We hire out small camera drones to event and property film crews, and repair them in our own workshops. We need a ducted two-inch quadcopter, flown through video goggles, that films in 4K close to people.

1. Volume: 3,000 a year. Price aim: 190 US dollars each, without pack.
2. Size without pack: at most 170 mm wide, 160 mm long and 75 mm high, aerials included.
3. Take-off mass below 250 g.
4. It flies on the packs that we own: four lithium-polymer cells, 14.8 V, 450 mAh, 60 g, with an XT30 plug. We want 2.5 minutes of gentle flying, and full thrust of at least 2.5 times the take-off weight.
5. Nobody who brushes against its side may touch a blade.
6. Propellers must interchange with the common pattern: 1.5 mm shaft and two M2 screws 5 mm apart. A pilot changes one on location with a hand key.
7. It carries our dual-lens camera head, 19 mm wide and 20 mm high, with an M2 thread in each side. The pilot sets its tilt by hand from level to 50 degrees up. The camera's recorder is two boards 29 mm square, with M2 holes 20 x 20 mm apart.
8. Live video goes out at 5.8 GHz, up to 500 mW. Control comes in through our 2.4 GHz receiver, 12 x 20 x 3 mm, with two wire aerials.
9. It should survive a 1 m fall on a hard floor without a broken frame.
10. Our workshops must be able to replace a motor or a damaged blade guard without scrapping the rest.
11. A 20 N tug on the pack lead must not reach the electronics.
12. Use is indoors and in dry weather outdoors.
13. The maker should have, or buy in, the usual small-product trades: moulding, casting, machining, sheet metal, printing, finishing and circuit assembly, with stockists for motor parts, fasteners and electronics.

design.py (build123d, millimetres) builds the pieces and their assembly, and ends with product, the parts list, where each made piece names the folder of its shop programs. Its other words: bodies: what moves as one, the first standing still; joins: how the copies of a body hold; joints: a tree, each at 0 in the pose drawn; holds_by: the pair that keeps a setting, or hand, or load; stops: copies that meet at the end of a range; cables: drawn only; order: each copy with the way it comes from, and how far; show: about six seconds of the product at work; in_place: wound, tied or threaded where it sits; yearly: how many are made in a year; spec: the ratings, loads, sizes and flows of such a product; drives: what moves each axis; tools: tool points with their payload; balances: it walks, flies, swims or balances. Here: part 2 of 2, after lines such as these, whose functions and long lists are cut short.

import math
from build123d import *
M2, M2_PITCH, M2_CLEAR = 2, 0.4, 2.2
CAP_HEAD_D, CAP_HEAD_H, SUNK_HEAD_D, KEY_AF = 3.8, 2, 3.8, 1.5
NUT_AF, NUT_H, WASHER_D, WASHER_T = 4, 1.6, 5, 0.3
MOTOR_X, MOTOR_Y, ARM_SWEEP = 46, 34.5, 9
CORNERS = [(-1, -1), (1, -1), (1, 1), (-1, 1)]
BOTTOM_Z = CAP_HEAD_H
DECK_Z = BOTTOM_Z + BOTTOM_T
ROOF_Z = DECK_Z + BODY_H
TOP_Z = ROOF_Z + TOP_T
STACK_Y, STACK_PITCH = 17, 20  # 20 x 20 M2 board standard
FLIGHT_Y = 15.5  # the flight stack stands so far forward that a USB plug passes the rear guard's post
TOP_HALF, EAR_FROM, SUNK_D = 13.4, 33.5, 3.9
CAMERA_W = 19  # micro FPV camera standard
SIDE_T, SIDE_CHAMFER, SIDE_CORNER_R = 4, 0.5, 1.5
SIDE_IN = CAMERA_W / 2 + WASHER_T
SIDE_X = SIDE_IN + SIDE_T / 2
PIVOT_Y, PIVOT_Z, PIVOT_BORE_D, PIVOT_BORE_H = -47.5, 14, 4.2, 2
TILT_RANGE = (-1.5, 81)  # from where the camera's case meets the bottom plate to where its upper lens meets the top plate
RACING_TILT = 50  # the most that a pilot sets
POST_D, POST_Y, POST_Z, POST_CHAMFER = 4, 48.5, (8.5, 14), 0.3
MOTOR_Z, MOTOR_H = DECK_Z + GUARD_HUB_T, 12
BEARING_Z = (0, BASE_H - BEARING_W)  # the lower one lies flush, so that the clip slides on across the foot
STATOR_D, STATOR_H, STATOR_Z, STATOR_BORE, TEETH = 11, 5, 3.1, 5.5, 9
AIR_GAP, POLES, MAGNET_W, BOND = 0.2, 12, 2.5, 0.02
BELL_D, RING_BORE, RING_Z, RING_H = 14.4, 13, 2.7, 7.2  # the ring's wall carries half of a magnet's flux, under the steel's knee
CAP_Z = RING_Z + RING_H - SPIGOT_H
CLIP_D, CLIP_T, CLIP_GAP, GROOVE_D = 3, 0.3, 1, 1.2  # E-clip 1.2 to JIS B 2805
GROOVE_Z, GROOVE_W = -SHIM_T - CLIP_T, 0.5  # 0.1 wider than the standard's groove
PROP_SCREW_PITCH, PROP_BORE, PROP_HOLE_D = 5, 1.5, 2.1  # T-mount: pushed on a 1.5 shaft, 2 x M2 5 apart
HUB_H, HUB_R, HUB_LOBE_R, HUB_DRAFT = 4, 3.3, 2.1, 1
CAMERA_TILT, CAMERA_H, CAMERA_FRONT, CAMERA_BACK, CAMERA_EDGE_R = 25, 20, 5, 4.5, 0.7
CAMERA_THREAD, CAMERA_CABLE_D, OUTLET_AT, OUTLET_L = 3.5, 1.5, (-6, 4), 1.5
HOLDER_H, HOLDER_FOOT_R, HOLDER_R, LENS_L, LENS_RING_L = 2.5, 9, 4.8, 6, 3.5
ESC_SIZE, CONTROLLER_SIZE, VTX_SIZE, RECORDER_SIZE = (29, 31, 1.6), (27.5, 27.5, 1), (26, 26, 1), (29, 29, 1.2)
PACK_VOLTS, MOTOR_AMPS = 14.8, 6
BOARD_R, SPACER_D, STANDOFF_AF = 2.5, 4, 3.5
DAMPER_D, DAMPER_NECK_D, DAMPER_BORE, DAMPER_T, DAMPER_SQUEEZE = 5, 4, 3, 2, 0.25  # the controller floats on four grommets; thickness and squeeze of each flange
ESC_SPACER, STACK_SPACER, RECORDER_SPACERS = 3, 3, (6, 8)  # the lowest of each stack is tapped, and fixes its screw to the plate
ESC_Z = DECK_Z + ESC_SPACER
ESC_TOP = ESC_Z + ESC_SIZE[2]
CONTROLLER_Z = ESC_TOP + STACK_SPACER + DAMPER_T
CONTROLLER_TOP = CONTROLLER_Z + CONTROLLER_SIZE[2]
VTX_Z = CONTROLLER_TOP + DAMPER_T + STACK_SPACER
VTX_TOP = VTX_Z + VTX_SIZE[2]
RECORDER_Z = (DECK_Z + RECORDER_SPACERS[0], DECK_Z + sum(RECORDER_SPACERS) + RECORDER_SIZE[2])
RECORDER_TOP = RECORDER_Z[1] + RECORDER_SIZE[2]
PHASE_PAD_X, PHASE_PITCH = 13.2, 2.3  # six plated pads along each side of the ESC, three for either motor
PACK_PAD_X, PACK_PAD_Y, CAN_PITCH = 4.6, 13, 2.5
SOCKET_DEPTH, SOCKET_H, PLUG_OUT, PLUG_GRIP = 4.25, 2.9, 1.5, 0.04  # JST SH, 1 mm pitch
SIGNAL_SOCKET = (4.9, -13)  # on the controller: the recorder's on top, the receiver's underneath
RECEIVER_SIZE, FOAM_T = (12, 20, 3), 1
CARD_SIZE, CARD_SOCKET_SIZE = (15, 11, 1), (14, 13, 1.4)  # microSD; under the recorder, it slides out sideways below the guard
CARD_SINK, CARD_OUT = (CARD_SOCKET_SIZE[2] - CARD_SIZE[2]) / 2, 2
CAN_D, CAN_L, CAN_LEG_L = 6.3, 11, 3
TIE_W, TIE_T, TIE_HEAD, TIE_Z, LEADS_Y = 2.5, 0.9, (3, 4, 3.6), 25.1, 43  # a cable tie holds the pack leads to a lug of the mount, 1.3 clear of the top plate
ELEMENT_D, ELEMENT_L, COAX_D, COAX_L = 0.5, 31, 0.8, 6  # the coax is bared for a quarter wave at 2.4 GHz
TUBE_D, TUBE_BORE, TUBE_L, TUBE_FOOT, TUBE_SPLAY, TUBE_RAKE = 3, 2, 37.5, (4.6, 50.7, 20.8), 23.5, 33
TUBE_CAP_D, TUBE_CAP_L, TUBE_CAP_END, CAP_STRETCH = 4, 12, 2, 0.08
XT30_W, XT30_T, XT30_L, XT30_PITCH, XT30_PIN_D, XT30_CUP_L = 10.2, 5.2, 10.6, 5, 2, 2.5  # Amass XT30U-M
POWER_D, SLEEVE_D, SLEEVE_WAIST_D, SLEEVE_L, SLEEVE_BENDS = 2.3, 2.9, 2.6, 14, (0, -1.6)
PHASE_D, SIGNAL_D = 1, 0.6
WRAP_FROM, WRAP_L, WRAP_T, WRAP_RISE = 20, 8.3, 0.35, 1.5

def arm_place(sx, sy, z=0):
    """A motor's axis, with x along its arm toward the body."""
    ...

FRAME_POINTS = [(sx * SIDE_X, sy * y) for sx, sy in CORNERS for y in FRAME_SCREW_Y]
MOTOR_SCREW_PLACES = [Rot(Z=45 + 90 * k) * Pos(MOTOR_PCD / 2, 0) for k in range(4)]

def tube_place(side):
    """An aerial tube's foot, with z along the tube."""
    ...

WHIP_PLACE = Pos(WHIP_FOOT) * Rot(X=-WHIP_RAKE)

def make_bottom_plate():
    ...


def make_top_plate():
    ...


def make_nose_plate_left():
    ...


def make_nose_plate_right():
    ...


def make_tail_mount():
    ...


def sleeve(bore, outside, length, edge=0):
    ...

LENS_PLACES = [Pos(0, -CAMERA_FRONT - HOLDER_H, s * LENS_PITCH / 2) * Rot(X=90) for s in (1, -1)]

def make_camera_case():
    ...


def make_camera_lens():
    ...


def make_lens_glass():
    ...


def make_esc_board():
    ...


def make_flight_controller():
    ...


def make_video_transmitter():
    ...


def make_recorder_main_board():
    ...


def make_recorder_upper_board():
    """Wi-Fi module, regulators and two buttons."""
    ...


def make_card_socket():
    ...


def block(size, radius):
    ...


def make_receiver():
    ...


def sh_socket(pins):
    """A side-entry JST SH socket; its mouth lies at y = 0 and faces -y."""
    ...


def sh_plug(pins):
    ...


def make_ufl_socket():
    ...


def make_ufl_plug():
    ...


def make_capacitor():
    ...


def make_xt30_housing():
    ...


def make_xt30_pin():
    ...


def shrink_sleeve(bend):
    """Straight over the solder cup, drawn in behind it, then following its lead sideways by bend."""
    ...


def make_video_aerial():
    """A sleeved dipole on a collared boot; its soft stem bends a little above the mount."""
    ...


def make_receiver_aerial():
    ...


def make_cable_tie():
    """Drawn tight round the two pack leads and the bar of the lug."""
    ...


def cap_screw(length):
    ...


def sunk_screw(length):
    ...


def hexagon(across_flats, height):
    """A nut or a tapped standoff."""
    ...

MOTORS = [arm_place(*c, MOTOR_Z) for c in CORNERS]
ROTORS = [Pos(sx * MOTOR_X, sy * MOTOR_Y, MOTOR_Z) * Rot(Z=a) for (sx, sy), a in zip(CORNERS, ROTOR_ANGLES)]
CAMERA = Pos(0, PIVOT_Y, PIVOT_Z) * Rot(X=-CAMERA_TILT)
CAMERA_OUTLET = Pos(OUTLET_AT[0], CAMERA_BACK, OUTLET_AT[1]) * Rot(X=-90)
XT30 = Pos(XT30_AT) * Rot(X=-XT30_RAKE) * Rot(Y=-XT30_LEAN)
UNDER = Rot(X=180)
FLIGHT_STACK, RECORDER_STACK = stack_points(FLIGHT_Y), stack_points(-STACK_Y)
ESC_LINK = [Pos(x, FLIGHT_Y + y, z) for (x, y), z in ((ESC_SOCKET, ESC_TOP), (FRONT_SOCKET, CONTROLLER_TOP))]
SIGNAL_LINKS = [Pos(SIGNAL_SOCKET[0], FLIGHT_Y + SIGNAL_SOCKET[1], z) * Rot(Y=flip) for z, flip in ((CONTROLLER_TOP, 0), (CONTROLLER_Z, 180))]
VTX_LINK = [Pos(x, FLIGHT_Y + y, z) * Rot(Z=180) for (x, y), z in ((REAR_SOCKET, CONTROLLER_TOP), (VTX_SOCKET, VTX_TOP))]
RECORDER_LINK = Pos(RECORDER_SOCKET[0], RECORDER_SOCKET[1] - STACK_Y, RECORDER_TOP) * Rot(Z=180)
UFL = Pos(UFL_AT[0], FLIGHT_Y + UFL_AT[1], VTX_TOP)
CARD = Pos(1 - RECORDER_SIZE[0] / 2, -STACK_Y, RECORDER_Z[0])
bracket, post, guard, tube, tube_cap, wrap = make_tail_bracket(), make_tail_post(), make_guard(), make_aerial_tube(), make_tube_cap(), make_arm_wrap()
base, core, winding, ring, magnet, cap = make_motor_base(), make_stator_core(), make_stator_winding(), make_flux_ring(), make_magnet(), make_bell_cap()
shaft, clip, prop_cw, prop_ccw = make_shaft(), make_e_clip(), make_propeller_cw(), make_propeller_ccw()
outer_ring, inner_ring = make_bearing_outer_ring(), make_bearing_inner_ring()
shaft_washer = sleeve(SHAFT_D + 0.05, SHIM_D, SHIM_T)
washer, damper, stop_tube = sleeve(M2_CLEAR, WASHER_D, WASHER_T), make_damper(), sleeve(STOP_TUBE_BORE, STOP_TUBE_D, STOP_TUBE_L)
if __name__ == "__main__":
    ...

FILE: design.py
    spacer = {n: sleeve(M2_CLEAR, SPACER_D, n, 0.2) for n in (STACK_SPACER, RECORDER_SPACERS[1])}
    foot = {n: hexagon(STANDOFF_AF, n) for n in (ESC_SPACER, RECORDER_SPACERS[0])}
    screw = {n: cap_screw(n) for n in (5, 6, 7, 8, 22)}
    top_screw, nut = sunk_screw(6), hexagon(NUT_AF, NUT_H)
    lens, glass, pin, element = make_camera_lens(), make_lens_glass(), make_xt30_pin(), make_receiver_aerial()
    socket, plug = {n: sh_socket(n) for n in (3, 4, 6)}, {n: sh_plug(n) for n in (3, 4, 6)}

    assembly = Compound(children=[
        Pos(Z=BOTTOM_Z) * make_bottom_plate(),  # Bottom plate-1
        Pos(Z=ROOF_Z) * make_top_plate(),  # Top plate-1
        Pos(X=-SIDE_X) * make_nose_plate_left(),  # Left nose plate-1
        Pos(X=SIDE_X) * make_nose_plate_right(),  # Right nose plate-1
        *[Pos(X=s * SIDE_X) * bracket for s in (-1, 1)],  # Tail bracket
        *[Pos(0, POST_Y, z) * Rot(Y=90) * post for z in POST_Z],  # Tail post
        *[Pos(s * (SIDE_IN + SIDE_T), POST_Y, z) * Rot(Y=s * 90) * screw[8] for s in (-1, 1) for z in POST_Z],  # Post screw
        *[Pos(x, y, BOTTOM_Z) * UNDER * screw[7] for x, y in FRAME_POINTS],  # Frame screw
        *[Pos(x, y, TOP_Z - (SUNK_D - SUNK_HEAD_D) / 2) * top_screw for x, y in FRAME_POINTS],  # Top screw
        *[arm_place(*c, DECK_Z) * guard for c in CORNERS],  # Guard
        *[arm_place(*c, BOTTOM_Z) * at * UNDER * screw[8] for c in CORNERS for at in MOTOR_SCREW_PLACES],  # Motor screw
        *[arm_place(*c, BOTTOM_Z) * Pos(X=WRAP_FROM) * wrap for c in CORNERS],  # Arm wrap
        *[m * base for m in MOTORS],  # Motor base
        *[m * Pos(Z=STATOR_Z) * core for m in MOTORS],  # Stator core
        *[m * Pos(Z=STATOR_Z) * winding for m in MOTORS],  # Stator winding
        *[m * Pos(Z=z) * outer_ring for m in MOTORS for z in BEARING_Z],  # Bearing outer ring
        *[m * Pos(Z=z) * inner_ring for m in MOTORS for z in BEARING_Z],  # Bearing inner ring
        *[r * shaft for r in ROTORS],  # Motor shaft
        *[r * Pos(Z=CAP_Z) * cap for r in ROTORS],  # Bell cap
        *[r * Pos(Z=RING_Z) * ring for r in ROTORS],  # Flux ring
        *[r * Pos(Z=STATOR_Z) * Rot(Z=360 / POLES * k) * magnet for r in ROTORS for k in range(POLES)],  # Magnet
        *[r * Pos(Z=GROOVE_Z + CLIP_T) * shaft_washer for r in ROTORS],  # Shaft washer
        *[m * Pos(Z=GROOVE_Z) * clip for m in MOTORS],  # E-clip
        *[r * Pos(Z=MOTOR_H) * prop_cw for r in ROTORS[0::2]],  # Propeller CW
        *[r * Pos(Z=MOTOR_H) * prop_ccw for r in ROTORS[1::2]],  # Propeller CCW
        *[r * Pos(s * PROP_SCREW_PITCH / 2, 0, MOTOR_H + HUB_H) * screw[6] for r in ROTORS for s in (-1, 1)],  # Propeller screw
        CAMERA * make_camera_case(),  # Camera case-1
        *[CAMERA * at * lens for at in LENS_PLACES],  # Camera lens
        *[CAMERA * at * Pos(Z=LENS_L - 1.4) * glass for at in LENS_PLACES],  # Lens glass
        CAMERA * CAMERA_OUTLET * sleeve(CAMERA_CABLE_D, CAMERA_CABLE_D + 1.2, OUTLET_L, 0.2),  # Cable sleeve-1
        *[Pos(s * CAMERA_W / 2, PIVOT_Y, PIVOT_Z) * Rot(Y=s * 90) * washer for s in (-1, 1)],  # Camera washer
        *[Pos(s * (SIDE_IN + SIDE_T - PIVOT_BORE_H), PIVOT_Y, PIVOT_Z) * Rot(Y=s * 90) * screw[5] for s in (-1, 1)],  # Camera screw
        *[Pos(x, y, BOTTOM_Z) * UNDER * screw[22] for x, y in FLIGHT_STACK + RECORDER_STACK],  # Stack screw
        *[Pos(x, y, z) * nut for points, z in ((FLIGHT_STACK, VTX_TOP), (RECORDER_STACK, RECORDER_TOP)) for x, y in points],  # Stack nut
        *[Pos(x, y, DECK_Z) * foot[ESC_SPACER] for x, y in FLIGHT_STACK],  # ESC spacer
        *[Pos(x, y, z) * spacer[STACK_SPACER] for z in (ESC_TOP, VTX_Z - STACK_SPACER) for x, y in FLIGHT_STACK],  # Stack spacer
        *[Pos(x, y, CONTROLLER_Z) * damper for x, y in FLIGHT_STACK],  # Damper
        *[Pos(x, y, CONTROLLER_Z - DAMPER_T) * stop_tube for x, y in FLIGHT_STACK],  # Stop tube
        *[Pos(x, y, DECK_Z) * foot[RECORDER_SPACERS[0]] for x, y in RECORDER_STACK],  # Recorder leg
        *[Pos(x, y, RECORDER_Z[1] - RECORDER_SPACERS[1]) * spacer[RECORDER_SPACERS[1]] for x, y in RECORDER_STACK],  # Recorder spacer
        Pos(0, FLIGHT_Y, ESC_Z) * make_esc_board(),  # ESC board-1
        Pos(0, FLIGHT_Y, CONTROLLER_Z) * make_flight_controller(),  # Flight controller-1
        Pos(0, FLIGHT_Y, VTX_Z) * make_video_transmitter(),  # Video transmitter-1
        Pos(0, -STACK_Y, RECORDER_Z[0]) * make_recorder_main_board(),  # Recorder main board-1
        Pos(0, -STACK_Y, RECORDER_Z[1]) * make_recorder_upper_board(),  # Recorder upper board-1
        CARD * make_card_socket(),  # Card socket-1
        CARD * Pos(CARD_SIZE[0] / 2 - CARD_OUT, 0, -CARD_SINK - CARD_SIZE[2]) * block(CARD_SIZE, 0.8),  # Memory card-1
        RECORDER_LINK * socket[3],  # Recorder socket-1
        RECORDER_LINK * plug[3],  # Recorder plug-1
        *[at * socket[3] for at in SIGNAL_LINKS],  # Signal socket
        *[at * plug[3] for at in SIGNAL_LINKS],  # Signal plug
        *[at * socket[6] for at in ESC_LINK],  # ESC socket
        *[at * plug[6] for at in ESC_LINK],  # ESC plug
        *[at * socket[4] for at in VTX_LINK],  # Video socket
        *[at * plug[4] for at in VTX_LINK],  # Video plug
        UFL * make_ufl_socket(),  # Aerial socket-1
        UFL * make_ufl_plug(),  # Aerial plug-1
        Pos(0, -STACK_Y, DECK_Z) * block((RECEIVER_SIZE[0] - 2, RECEIVER_SIZE[1] - 2, FOAM_T), 0.5),  # Foam tape-1
        Pos(0, -STACK_Y, DECK_Z + FOAM_T) * make_receiver(),  # Receiver-1
        Pos(0, FLIGHT_Y + PACK_PAD_Y + CAN_LEG_L, ESC_TOP + 0.25) * Rot(X=-90) * make_capacitor(),  # Capacitor-1
        Pos() * make_tail_mount(),  # Tail mount-1
        *[tube_place(s) * tube for s in (-1, 1)],  # Aerial tube
        *[tube_place(s) * element for s in (-1, 1)],  # Receiver aerial
        *[tube_place(s) * Pos(Z=TUBE_L + TUBE_CAP_END - TUBE_CAP_L) * tube_cap for s in (-1, 1)],  # Tube cap
        Pos(0, LEADS_Y, TIE_Z) * make_cable_tie(),  # Cable tie-1
        WHIP_PLACE * make_video_aerial(),  # Video aerial-1
        XT30 * make_xt30_housing(),  # Power plug-1
        *[XT30 * Pos(X=s * XT30_PITCH / 2) * pin for s in (-1, 1)],  # Plug pin
        XT30 * Pos(X=-XT30_PITCH / 2) * shrink_sleeve(SLEEVE_BENDS[0]),  # Black sleeve-1
        XT30 * Pos(X=XT30_PITCH / 2) * shrink_sleeve(SLEEVE_BENDS[1]),  # Red sleeve-1
    ])


# ---------------------------------------------------------------- wiring

def way(place, at, heading, body="frame"):
    """A point of a cable and its heading, given in the coordinates of a place."""
    p = (place * Pos(at)).position
    d = ((place * Pos(Vector(at) + Vector(heading))).position - p).normalized()
    return [body, [round(v, 2) for v in p], [round(v, 3) for v in d]]


WORLD = Pos()


def cable(d, colour, *points):
    return {"d": d, "finish": f"{colour} plastic", "through": [p if isinstance(p, list) else way(WORLD, *p) for p in points]}


def phase_lead(sx, sy, k):
    """From the winding up the guard's spoke, down beside it, under the wrap, and slantwise over the ESC's edge on to its pad."""
    arm, out = arm_place(sx, sy), -sx * sy  # out: the side of the arm that faces away from the other rotor
    lane, low, late = (1 - k) * 1.05 * PHASE_D, DECK_Z + 0.6 * PHASE_D, 2 - k  # the lead that leaves the spoke first takes the far lane on the arm
    on_arm = [((4.7, -lane, MOTOR_Z + 2), (1, 0, -0.3)), ((7.6, -lane, MOTOR_Z + 1.4), (1, 0, 0.1)),
              ((11.2 + 1.3 * late, 2.7 - 0.1 * late, 10.6 + 0.7 * late), (1, 0.9, 0.1)), ((14.4 + 1.3 * late, 3.4, 7.8 + 0.3 * late), (1, -0.3, -1.4)),
              ((WRAP_FROM + 0.5 * late, lane, low), (1, 0, 0)), ((WRAP_FROM + WRAP_L - 0.5, lane, low), (1, 0, 0))]
    points = [way(arm, (a, out * s, z), (da, out * ds, dz)) for (a, s, z), (da, ds, dz) in on_arm]
    edge, nth = ESC_SIZE[0] / 2 + 0.55 * PHASE_D, k if sy > 0 else 2 - k  # nth: its pad, counted from the motor's end of the board
    pad_y = FLIGHT_Y + sy * (2.5 - nth) * PHASE_PITCH
    if sy < 0:
        points += [((sx * (12.7 + 1.05 * k), y, low), (0, 1, 0)) for y in (-24.5, pad_y - 10)]
        points += [((sx * (edge - 0.2), pad_y - 5.6, ESC_Z - 1.1), (sx * 0.35, 1, 0.6))]
    else:
        points += [((sx * (edge + 0.1 + 0.8 * k), 28.4 - 1.7 * k, 6.6 + 0.1 * k), (-sx * 0.25, -1, 0.5))]
    points += [((sx * edge, pad_y + sy * 2.4, ESC_TOP + 0.1), (-sx * 0.1, -sy, 0.8)), ((sx * PHASE_PAD_X, pad_y, ESC_TOP + 0.6 * PHASE_D), (-sx, -sy * 0.8, -0.15))]
    return cable(PHASE_D, "black", *points)


def power_lead(side, colour, bend):
    x, z = side * XT30_PITCH / 2, ESC_TOP + POWER_D / 2
    return cable(POWER_D, colour, ((side * PACK_PAD_X, FLIGHT_Y + PACK_PAD_Y, z), (0, 1, 0)), ((side * 4.3, 39.8, 14), (-side * 0.15, 0.7, 0.7)),
                 *[((side * POWER_D / 2, LEADS_Y, z), (0, 0, 1)) for z in (TIE_Z - TIE_W, ROOF_Z)], way(XT30, (x + bend, 0, -SLEEVE_L), (-bend, 0, SLEEVE_L - XT30_CUP_L)),
                 way(XT30, (x, 0, -XT30_CUP_L), (0, 0, 1)))


def at_plug(link, pins, k, leaving=True):
    return way(link, (k - (pins - 1) / 2, -PLUG_OUT, SOCKET_H / 2), (0, -1 if leaving else 1, 0))


def jumper(links, colours):
    """A harness between two sockets that stand one above the other."""
    rise = links[1].position.Z - links[0].position.Z
    return [cable(SIGNAL_D, colour, at_plug(links[0], len(colours), k),
                  way(links[0], (k - (len(colours) - 1) / 2, -PLUG_OUT - rise / 2, SOCKET_H / 2 + rise / 2), (0, 0, 1)),
                  at_plug(links[1], len(colours), k, False)) for k, colour in enumerate(colours)]


RECEIVER_AT = (RECEIVER_SIZE[1] / 2 - STACK_Y, DECK_Z + FOAM_T + RECEIVER_SIZE[2] / 2)  # y, z of its rear end
CABLES = [
    *[phase_lead(sx, sy, k) for sx, sy in CORNERS for k in range(3)],
    power_lead(-1, "black", SLEEVE_BENDS[0]), power_lead(1, "red", SLEEVE_BENDS[1]),
    *jumper(ESC_LINK, ["red", "black", "white", "white", "white", "white"]),
    *jumper(VTX_LINK, ["red", "black", "yellow", "white"]),
    *[cable(SIGNAL_D, colour, at_plug(SIGNAL_LINKS[0], 3, k), ((SIGNAL_SOCKET[0] - 2 + k, -1, CONTROLLER_TOP + 4.4), (-0.3, 0, 1)), at_plug(RECORDER_LINK, 3, 2 - k, False))
      for k, colour in enumerate(("red", "black", "yellow"))],
    *[cable(SIGNAL_D, colour, at_plug(SIGNAL_LINKS[1], 3, k), ((SIGNAL_SOCKET[0] + 0.5 - k, -1.4, ESC_TOP + 0.8), (-0.2, -0.3, -1)), ((4.5 - k, *RECEIVER_AT), (0, -1, 0)))
      for k, colour in enumerate(("red", "black", "white"))],
    *[cable(COAX_D, "grey", ((s * 1.2 - 2, *RECEIVER_AT), (0, 1, 0)), ((s * 6.8, 3, DECK_Z + 0.5), (0, 1, 0)), ((s * 6.8, 31, DECK_Z + 0.5), (0, 1, 0)),
            ((s * 7, 40.5, 12), (-s * 0.2, 0.6, 1)), ((s * 3.6, 45.4, 17.7), (-s * 0.4, 1, 0.1)), way(tube_place(s), (0, 0, -3), (0, 0.5, 1)), way(tube_place(s), (0, 0, 0), (0, 0, 1))) for s in (-1, 1)],
    cable(1.1, "black", way(UFL, (0, 3.4, 1.6), (0, 1, 0)), ((5.3, 42, 19.9), (-0.1, 1, -0.2)), way(WHIP_PLACE, (0, 0, -3), (-0.6, 0.4, 1)), way(WHIP_PLACE, (0, 0, 0), (0, 0, 1))),
    cable(CAMERA_CABLE_D, "black", *[way(CAMERA * CAMERA_OUTLET, (0, 0, z), (0, 0, 1), "camera") for z in (0, OUTLET_L)],
          ((-0.5, -37, 7.5), (1, 0.1, -0.1)),  # a loop of slack for the whole tilt
          ((4.5, -STACK_Y - 14, RECORDER_Z[0] + RECORDER_SIZE[2] + 1.2), (0, 1, 0))),
]


# ---------------------------------------------------------------- product

def copies(name, first, last=None):
    return [f"{name}-{n}" for n in range(first, (last or first) + 1)]


def made(folder, material, finish, **more):
    return {"folder": folder, "material": material, "finish": finish, **more}


def bought(name, material, finish, grams, **more):
    return {"bought": name, "material": material, "finish": finish, "grams": grams, **more}


def thread(start, end, male=False):
    return {"male": male, "d": M2, "pitch": M2_PITCH, "from": list(start), "to": list(end)}


def put(names, source, travel):
    return {"put": [names] if isinstance(names, str) else names, "from": list(source), "travel": travel}


def heading(place, local):
    return way(place, (0, 0, 0), local)[2]


UP, DOWN = (0, 0, 1), (0, 0, -1)
ROTOR_NAMES = ["front left rotor", "front right rotor", "rear right rotor", "rear left rotor"]
PROPELLERS = ["Propeller CW-1", "Propeller CCW-1", "Propeller CW-2", "Propeller CCW-2"]
CAMERA_PARTS = ["Camera case-1", *copies("Camera lens", 1, 2), *copies("Lens glass", 1, 2), "Cable sleeve-1"]
STATOR = "wound stator 1105, 9 teeth, 5000 KV, for a brushless outrunner motor, 16.8 V 9 A"
BEARING = "ball bearing 681X ZZ, 1.5 x 4 x 2"
TARSIER = "Caddx Tarsier dual-lens 4K camera head, 19 x 20, with M2 inserts"
RECORDER = "Caddx Tarsier 4K recorder module, upper board with Wi-Fi, 5 to 20 V"
RECORDER_MAIN = "Caddx Tarsier 4K recorder module, main board with card socket"
XT30_PLUG = "Amass XT30U-M power plug, 30 A"


def plain_screw(length, grams, more=""):
    return bought(f"socket cap screw M2 x {length}, grade 12.9, fully threaded{more}", "steel", "blackened steel", grams, threads=[thread((0, 0, 0), (0, 0, -length), True)])


def locking_screw(length, grams):
    return plain_screw(length, grams, ", with a nylon locking patch")


def standoff(length, grams):
    return bought(f"hexagon standoff M2 x {length}, tapped through, 3.5 across flats", "aluminium", "black anodised", grams, threads=[thread((0, 0, 0), (0, 0, length))])


def motor_steps(n):
    """Builds motor n aside: the stator on its base, the bell, and the one in the other.

    The magnets go in between the cap's fingers, the six north poles first. The cured bell is balanced to G6.3 with dabs of epoxy putty inside its skirt.
    """
    return {"group": f"motor {n}", "steps": [
        {"put": copies("Motor base", n)},
        put([f"Bearing outer ring-{2 * n - 1}", f"Bearing inner ring-{2 * n - 1}"], DOWN, 5),
        put([f"Bearing outer ring-{2 * n}", f"Bearing inner ring-{2 * n}"], UP, 4),
        put([f"Stator core-{n}", f"Stator winding-{n}"], UP, 8),
        {"group": f"bell {n}", "steps": [
            {"put": copies("Bell cap", n)}, put(copies("Motor shaft", n), DOWN, 10), put(copies("Flux ring", n), DOWN, 12),
            *[put(copies("Magnet", POLES * (n - 1) + 1, POLES * n)[pole::2], DOWN, 10) for pole in (0, 1)]]},
        put(f"@bell {n}", UP, 12), put(copies("Shaft washer", n), DOWN, 3),
        put(copies("E-clip", n), heading(MOTORS[n - 1], (-1, 0, 0)), 8)]}


def board_steps(name, first, parts, *more):
    """Completes a board on the bench, and lowers it on the stack's screws."""
    return [{"group": name, "steps": [{"put": [first]}, *[put(part, UP, 5) for part in parts], *more]}, put(f"@{name}", UP, 20)]


product = {
    "name": "GEPRC CinePro 4K ducted FPV quadcopter",
    "yearly": 3000,
    "pieces": {
        "Bottom plate": made("bottom_plate", "FR4", "#232325 plastic"),
        "Top plate": made("top_plate", "phenolic laminate", "#38383c plastic"),
        "Left nose plate": made("nose_plate_left", "aluminium 7075-T6", "grey anodised"),
        "Right nose plate": made("nose_plate_right", "aluminium 7075-T6", "grey anodised"),
        "Tail bracket": made("tail_bracket", "aluminium 7075-T6", "grey anodised"),
        "Tail post": made("tail_post", "aluminium 6061-T6", "black anodised"),
        "Tail mount": made("tail_mount", "PA12", "white plastic"),
        "Aerial tube": made("aerial_tube", "PA6", "black plastic"),
        "Guard": made("guard", "PC", "frosted clear"),
        "Propeller CW": made("propeller_cw", "PC", "clear"),
        "Propeller CCW": made("propeller_ccw", "PC", "clear"),
        "Motor base": made("motor_base", "aluminium 7075-T6", "grey anodised"),
        "Bell cap": made("bell_cap", "aluminium 7075-T6", "dark grey anodised"),
        "Flux ring": made("flux_ring", "free-cutting steel 11SMnPb30", "blackened steel"),
        "Motor shaft": made("motor_shaft", "stainless steel 420", "stainless steel"),
        "ESC board": made("esc_board", "FR4", "black plastic"),
        "Flight controller": made("flight_controller", "FR4", "black plastic"),
        "Video transmitter": made("video_transmitter", "FR4", "black plastic"),
        "Stator core": bought(STATOR, "electrical steel", "green paint", 1.6),
        "Stator winding": bought(STATOR, "copper", "copper", 0.8),
        "Magnet": bought("arc magnet N52H, 5 x 2.5 x 0.8", "neodymium", "nickel", 0.075),
        "Bearing outer ring": bought(BEARING, "bearing steel", "steel", 0.08),
        "Bearing inner ring": bought(BEARING, "bearing steel", "steel", 0.04),
        "Shaft washer": bought("shim washer 1.5 x 2.5 x 0.5", "brass", "brass", 0.01),
        "E-clip": bought("E-clip 1.2, for a 1.5 shaft", "spring steel", "blackened steel", 0.01, flexible=True),
        # Motor and propeller screws clamp polycarbonate: 0.06 and 0.04 N m give 150 and 100 N, and keep it under 14 MPa.
        # The motor screws run in freely, and a drop of plastic-safe threadlocker in each tapped hole locks them.
        # The propeller screws have a locking patch, whose drag comes on top of their 0.04 N m.
        "Motor screw": plain_screw(8, 0.3),
        "Propeller screw": locking_screw(6, 0.26),
        "Frame screw": locking_screw(7, 0.28),
        "Post screw": locking_screw(8, 0.3),
        "Camera screw": locking_screw(5, 0.24),
        "Stack screw": locking_screw(22, 0.58),
        "Top screw": bought("countersunk socket screw M2 x 6, head 3.8, with a nylon locking patch", "stainless steel", "stainless steel", 0.15,
                            threads=[thread((0, 0, -0.9), (0, 0, -6), True)]),
        "Stack nut": {"bought": "ISO4032 M2", "finish": "blackened steel"},
        "Camera washer": {"bought": "ISO7089 M2", "finish": "stainless steel"},
        "ESC spacer": standoff(ESC_SPACER, 0.06),
        "Stack spacer": bought("round spacer M2 x 3, bore 2.2, outside 4, aluminium", "aluminium", "black anodised", 0.07),
        "Recorder spacer": bought("round spacer M2 x 8, bore 2.2, outside 4, nylon", "PA6", "black plastic", 0.08),
        "Recorder leg": standoff(RECORDER_SPACERS[0], 0.12),
        "Damper": bought("silicone damping grommet, 30 Shore A, bore 3, neck 4 x 1, outside 5 x 5.5", "silicone", "black rubber", 0.07),
        "Stop tube": bought("spacer tube 2.1 x 2.6 x 5, brass", "brass", "brass", 0.08),
        "Camera case": bought(TARSIER, "ABS", "#4f7fd0 paint", 5, threads=[
            thread((s * CAMERA_W / 2, 0, 0), (s * (CAMERA_W / 2 - CAMERA_THREAD), 0, 0)) for s in (-1, 1)]),
        "Camera lens": bought(TARSIER, "aluminium", "black plastic", 1.4),
        "Lens glass": bought(TARSIER, "glass", "#08080c paint", 0.15),
        "Cable sleeve": bought(TARSIER, "PVC", "black rubber", 0.02),
        "Recorder main board": bought(RECORDER_MAIN, "FR4", "#1c2230 plastic", 5),
        "Recorder upper board": bought(RECORDER, "FR4", "#1c2230 plastic", 4),
        "Card socket": bought(RECORDER_MAIN, "stainless steel", "stainless steel", 0.5),
        "Recorder socket": bought(RECORDER, "PA6", "#e4d8c0 plastic", 0.08),
        "Memory card": bought("microSD card U3", "plastic", "black plastic", 0.25),
        "Recorder plug": bought("JST SH plug, 3 poles", "PA6", "white plastic", 0.04),
        "Signal socket": bought("JST SH socket SM03B, 3 poles", "PA6", "#e4d8c0 plastic", 0.08),
        "Signal plug": bought("JST SH plug, 3 poles", "PA6", "white plastic", 0.04),
        "ESC socket": bought("JST SH socket SM06B, 6 poles", "PA6", "#e4d8c0 plastic", 0.14),
        "ESC plug": bought("JST SH plug, 6 poles", "PA6", "white plastic", 0.07),
        "Video socket": bought("JST SH socket SM04B, 4 poles", "PA6", "#e4d8c0 plastic", 0.1),
        "Video plug": bought("JST SH plug, 4 poles", "PA6", "white plastic", 0.05),
        "Aerial socket": bought("U.FL socket, 50 ohm", "brass", "gold", 0.02),
        "Aerial plug": bought("U.FL plug, 50 ohm", "brass", "gold", 0.05),
        "Receiver": bought("2.4 GHz SBUS receiver module, sleeved, 5 V 30 mA", "FR4", "black plastic", 1.6),
        "Foam tape": bought("double-sided foam tape, 1 mm", "foam", "grey foam", 0.05),
        "Capacitor": bought("low-ESR electrolytic capacitor 220 uF 25 V, 6.3 x 11", "aluminium", "black plastic", 0.6),
        "Video aerial": bought("5.8 GHz sleeved dipole aerial with a boot, on 1.1 coax", "copper and PVC", "#303033 plastic", 1.2),
        "Receiver aerial": bought("2.4 GHz quarter-wave aerial, the bared end of a 0.8 coax", "copper", "brass", 0.05, flexible=True),
        "Tube cap": bought("soft vinyl end cap, stretched over a 3 mm tube", "PVC", "black plastic", 0.1),
        "Power plug": bought(XT30_PLUG, "PA6", "#e0b030 plastic", 0.4),
        "Plug pin": bought(XT30_PLUG, "brass", "gold", 0.3),
        "Black sleeve": bought("heat-shrink sleeve 3 mm, black", "polyolefin", "black rubber", 0.05),
        "Red sleeve": bought("heat-shrink sleeve 3 mm, red", "polyolefin", "#d8383c rubber", 0.05),
        "Cable tie": bought("cable tie 2.5 x 100, cut short", "PA6", "black plastic", 0.08),
        "Arm wrap": bought("cloth harness tape, 8 mm", "fabric", "black fabric", 0.1),
    },
    "bodies": {
        "frame": ["Bottom plate-1"],
        **{name: [f"{piece}-{n}" for piece in ("Motor shaft", "Bell cap", "Flux ring", "Shaft washer", "E-clip")] + [PROPELLERS[n - 1]] +
           copies("Bearing inner ring", 2 * n - 1, 2 * n) + copies("Propeller screw", 2 * n - 1, 2 * n) + copies("Magnet", POLES * (n - 1) + 1, POLES * n)
           for n, name in enumerate(ROTOR_NAMES, 1)},
        "camera": CAMERA_PARTS + copies("Camera screw", 1, 2),
    },
    "joins": [
        *[join for n in range(1, 5) for join in (
            [f"Stator core-{n}", f"Motor base-{n}", "glue"], [f"Motor shaft-{n}", f"Bell cap-{n}", "press"], [f"Flux ring-{n}", f"Bell cap-{n}", "press"],
            [f"Flux ring-{n}", f"Bell cap-{n}", "glue"], [PROPELLERS[n - 1], f"Motor shaft-{n}", "press"],
            [f"E-clip-{n}", f"Motor shaft-{n}", "snap"], [f"Arm wrap-{n}", "Bottom plate-1", "glue"],
            *[[name, f"Flux ring-{n}", "glue"] for name in copies("Magnet", POLES * (n - 1) + 1, POLES * n)],
            *[[name, f"Motor base-{n}", "press"] for name in copies("Bearing outer ring", 2 * n - 1, 2 * n)])],
        *[join for n in (1, 2) for join in (
            [f"Aerial tube-{n}", "Tail mount-1", "press"], [f"Tail post-{n}", "Tail mount-1", "press"], [f"Tube cap-{n}", f"Aerial tube-{n}", "press"],
            [f"ESC plug-{n}", f"ESC socket-{n}", "press"], [f"Video plug-{n}", f"Video socket-{n}", "press"],
            [f"Signal plug-{n}", f"Signal socket-{n}", "press"], [f"Signal socket-{n}", "Flight controller-1", "solder"],
            [f"Lens glass-{n}", f"Camera lens-{n}", "glue"],
            [f"Camera lens-{n}", "Camera case-1", "glue"])],  # screwed into focus and then locked with glue
        ["Cable sleeve-1", "Camera case-1", "glue"],
        ["ESC socket-1", "ESC board-1", "solder"], ["Capacitor-1", "ESC board-1", "solder"],
        ["ESC socket-2", "Flight controller-1", "solder"], ["Video socket-1", "Flight controller-1", "solder"],
        ["Video socket-2", "Video transmitter-1", "solder"], ["Aerial socket-1", "Video transmitter-1", "solder"],
        ["Aerial plug-1", "Aerial socket-1", "press"], ["Recorder plug-1", "Recorder socket-1", "press"],
        ["Memory card-1", "Card socket-1", "press"],  # the socket's spring contacts and latch hold it
        ["Card socket-1", "Recorder main board-1", "solder"], ["Recorder socket-1", "Recorder upper board-1", "solder"],
        ["Foam tape-1", "Bottom plate-1", "glue"], ["Receiver-1", "Foam tape-1", "glue"], ["Video aerial-1", "Tail mount-1", "press"],
        ["Cable tie-1", "Tail mount-1", "tie"],
        ["Black sleeve-1", "Plug pin-1", "crimp"], ["Red sleeve-1", "Plug pin-2", "crimp"],  # shrunk on by heat
    ],
    "joints": [
        *[{"name": name, "type": "hinge", "on": "frame", "moves": name, "at": [sx * MOTOR_X, sy * MOTOR_Y, MOTOR_Z + STATOR_Z], "axis": [0, 0, 1]}
          for name, (sx, sy) in zip(ROTOR_NAMES, CORNERS)],
        # The tilt is set with both camera screws slackened, and stays set when they are tightened.
        {"name": "camera tilt", "type": "hinge", "on": "frame", "moves": "camera", "at": [0, PIVOT_Y, PIVOT_Z], "axis": [-1, 0, 0],
         "range": [end - CAMERA_TILT for end in TILT_RANGE], "holds_by": ["Camera screw-1", "Left nose plate-1"]},
    ],
    "stops": [{"joint": "camera tilt", "at": end - CAMERA_TILT, "between": pair}
              for end, pair in zip(TILT_RANGE, (["Camera case-1", "Bottom plate-1"], ["Camera lens-1", "Top plate-1"]))],
    # 5000 KV is 1.9 mN m/A: 11 mN m at 6 A, and 13 mN m at 7 A, where the ESC limits it. At 50,000 rpm a propeller asks about 12 mN m and lifts about 1.4 N.
    "drives": [{"joint": name, "by": [f"Stator core-{n}", f"Flux ring-{n}"], "rated": 0.011, "peak": 0.013, "speed": 300000} for n, name in enumerate(ROTOR_NAMES, 1)],
    "tools": [{"on": "Top plate-1", "at": [0, 0, TOP_Z], "payload_kg": 0.06}],  # the pilot's pack, strapped through the slots
    "balances": True,

    # Pack rail: 3 or 4 cells, 11.1 to 16.8 V, about 7.3 A in a hover and 28 A for the motors in bursts, which the ESC limits; XT30 and two 18 AWG leads to the ESC, with 220 uF across them.
    #   It goes on by the six-pole harness (1 A) to the flight controller, and from there by a three-pole harness to the recorder (0.35 A).
    # 6 V, 20 mA: a regulator on the ESC, for its four gate drivers.
    # 5 V, 2 A: the flight controller's converter, with a 3 A coil; four-pole harness to the video transmitter (0.7 A).
    # 4.5 V, 0.25 A: through a diode from the 5 V rail, or from USB; it feeds the controller's regulator and, by a three-pole harness, the receiver (30 mA).
    # 3.3 V: a regulator on each board, for its processors, the gyro, the display chip and the synthesiser (under 0.2 A each).
    # Motors: each has its own ESC channel (controller, gate driver, three 30 V half-bridges) and three 28 AWG leads along its arm, soldered on top of the board;
    #   the channel brakes it and reads its back-EMF, so there is no brake or encoder. Its throttle comes on a white wire of the six-pole harness.
    # Gyro, accelerometer and pack divider sit on the flight controller. Camera head: its own cable to the recorder, whose video goes by the
    #   yellow wires through the display chip to the transmitter, and by coax to the aerial. Receiver: two coax aerials, SBUS on the white wire.
    # Stop: disarming or a lost link cuts all four throttles; pulling the XT30 isolates the pack.
    "cables": CABLES,
    "order": [
        {"put": ["Bottom plate-1"]},
        put(copies("Stack screw", 1, 8), DOWN, 25),
        put(copies("ESC spacer", 1, 4) + copies("Recorder leg", 1, 4), UP, 22),
        put(copies("Guard", 1, 4), UP, 25),
        *[step for n in range(1, 5) for step in (motor_steps(n), put(f"@motor {n}", UP, 25))],
        put(copies("Motor screw", 1, 16), DOWN, 10),
        # The pack leads are soldered to the ESC on the bench; the twelve motor leads from above, while it is still the top of the stack.
        {"group": "power lead", "steps": [{"put": ["Power plug-1", *copies("Plug pin", 1, 2)]}, put(["Black sleeve-1", "Red sleeve-1"], heading(XT30, DOWN), 5)]},
        *board_steps("ESC", "ESC board-1", ["ESC socket-1", "Capacitor-1", "@power lead"]),
        put("ESC plug-1", (0, -1, 0), 4),
        {"put": copies("Arm wrap", 1, 4), "in_place": "wound"},
        put("Foam tape-1", UP, 25), put("Receiver-1", UP, 25),
        put(copies("Stack spacer", 1, 4), UP, 16), put(copies("Stop tube", 1, 4), UP, 14),
        *board_steps("controller", "Flight controller-1", ["ESC socket-2", "Video socket-1", "Signal socket-1"],
                     put("Signal socket-2", DOWN, 5), put(copies("Damper", 1, 4), UP, 6)),
        put(["ESC plug-2", *copies("Signal plug", 1, 2)], (0, -1, 0), 4), put("Video plug-1", (0, 1, 0), 4),
        put(copies("Stack spacer", 5, 8), UP, 12),
        *board_steps("transmitter", "Video transmitter-1", ["Video socket-2", "Aerial socket-1"]),
        put("Video plug-2", (0, 1, 0), 4),
        put(["Recorder main board-1", "Card socket-1"], UP, 20), put(copies("Recorder spacer", 1, 4), UP, 14),
        put(["Recorder upper board-1", "Recorder socket-1"], UP, 12), put("Recorder plug-1", (0, 1, 0), 3.5),
        put(copies("Stack nut", 1, 8), UP, 5),
        {"group": "nose", "steps": [
            {"put": CAMERA_PARTS},
            put("Camera washer-1", (-1, 0, 0), 5), put("Left nose plate-1", (-1, 0, 0), 8), put("Camera screw-1", (-1, 0, 0), 8),
            put("Camera washer-2", (1, 0, 0), 5), put("Right nose plate-1", (1, 0, 0), 8), put("Camera screw-2", (1, 0, 0), 8)]},
        put("@nose", (0, -1, 0), 20),
        {"group": "tail", "steps": [
            {"put": ["Tail mount-1"]}, put(copies("Tail post", 1, 2), (1, 0, 0), 22),
            put("Tail bracket-1", (-1, 0, 0), 8), put(copies("Post screw", 1, 2), (-1, 0, 0), 10),
            put("Tail bracket-2", (1, 0, 0), 8), put(copies("Post screw", 3, 4), (1, 0, 0), 10),
            *[put(f"{piece}-{n}", heading(tube_place(s), UP), 12) for n, s in ((1, -1), (2, 1)) for piece in ("Aerial tube", "Tube cap")]]},
        put("@tail", (0, 1, 0), 20),
        put(copies("Frame screw", 1, 8), DOWN, 10),
        # The receiver's two aerials are pushed up their tubes from inside. The video aerial's plug goes down through the mount, and its boot follows.
        {"put": copies("Receiver aerial", 1, 2), "in_place": "threaded"},
        put("Video aerial-1", heading(WHIP_PLACE, UP), 6), put("Aerial plug-1", UP, 4),
        {"put": ["Cable tie-1"], "in_place": "tied"},
        {"put": ["Top plate-1"], "path": [[0, 0, 3], [0, -60, 0]]},
        put(copies("Top screw", 1, 8), UP, 8),
        put(PROPELLERS, UP, 12), put(copies("Propeller screw", 1, 8), UP, 10),
        put("Memory card-1", (-1, 0, 0), 18),
    ],
    "show": [
        {"move": {"camera tilt": -CAMERA_TILT}, "seconds": 1},
        {"move": {"camera tilt": RACING_TILT - CAMERA_TILT}, "seconds": 1},
        {"move": {name: 360 * sx * -sy for name, (sx, sy) in zip(ROTOR_NAMES, CORNERS)}, "seconds": 1.5},
        {"move": {name: 2160 * sx * -sy for name, (sx, sy) in zip(ROTOR_NAMES, CORNERS)}, "seconds": 3, "steady": True},
    ],
    "spec": {"grams": 147, "volts": PACK_VOLTS, "size": [152, None, None]},
}
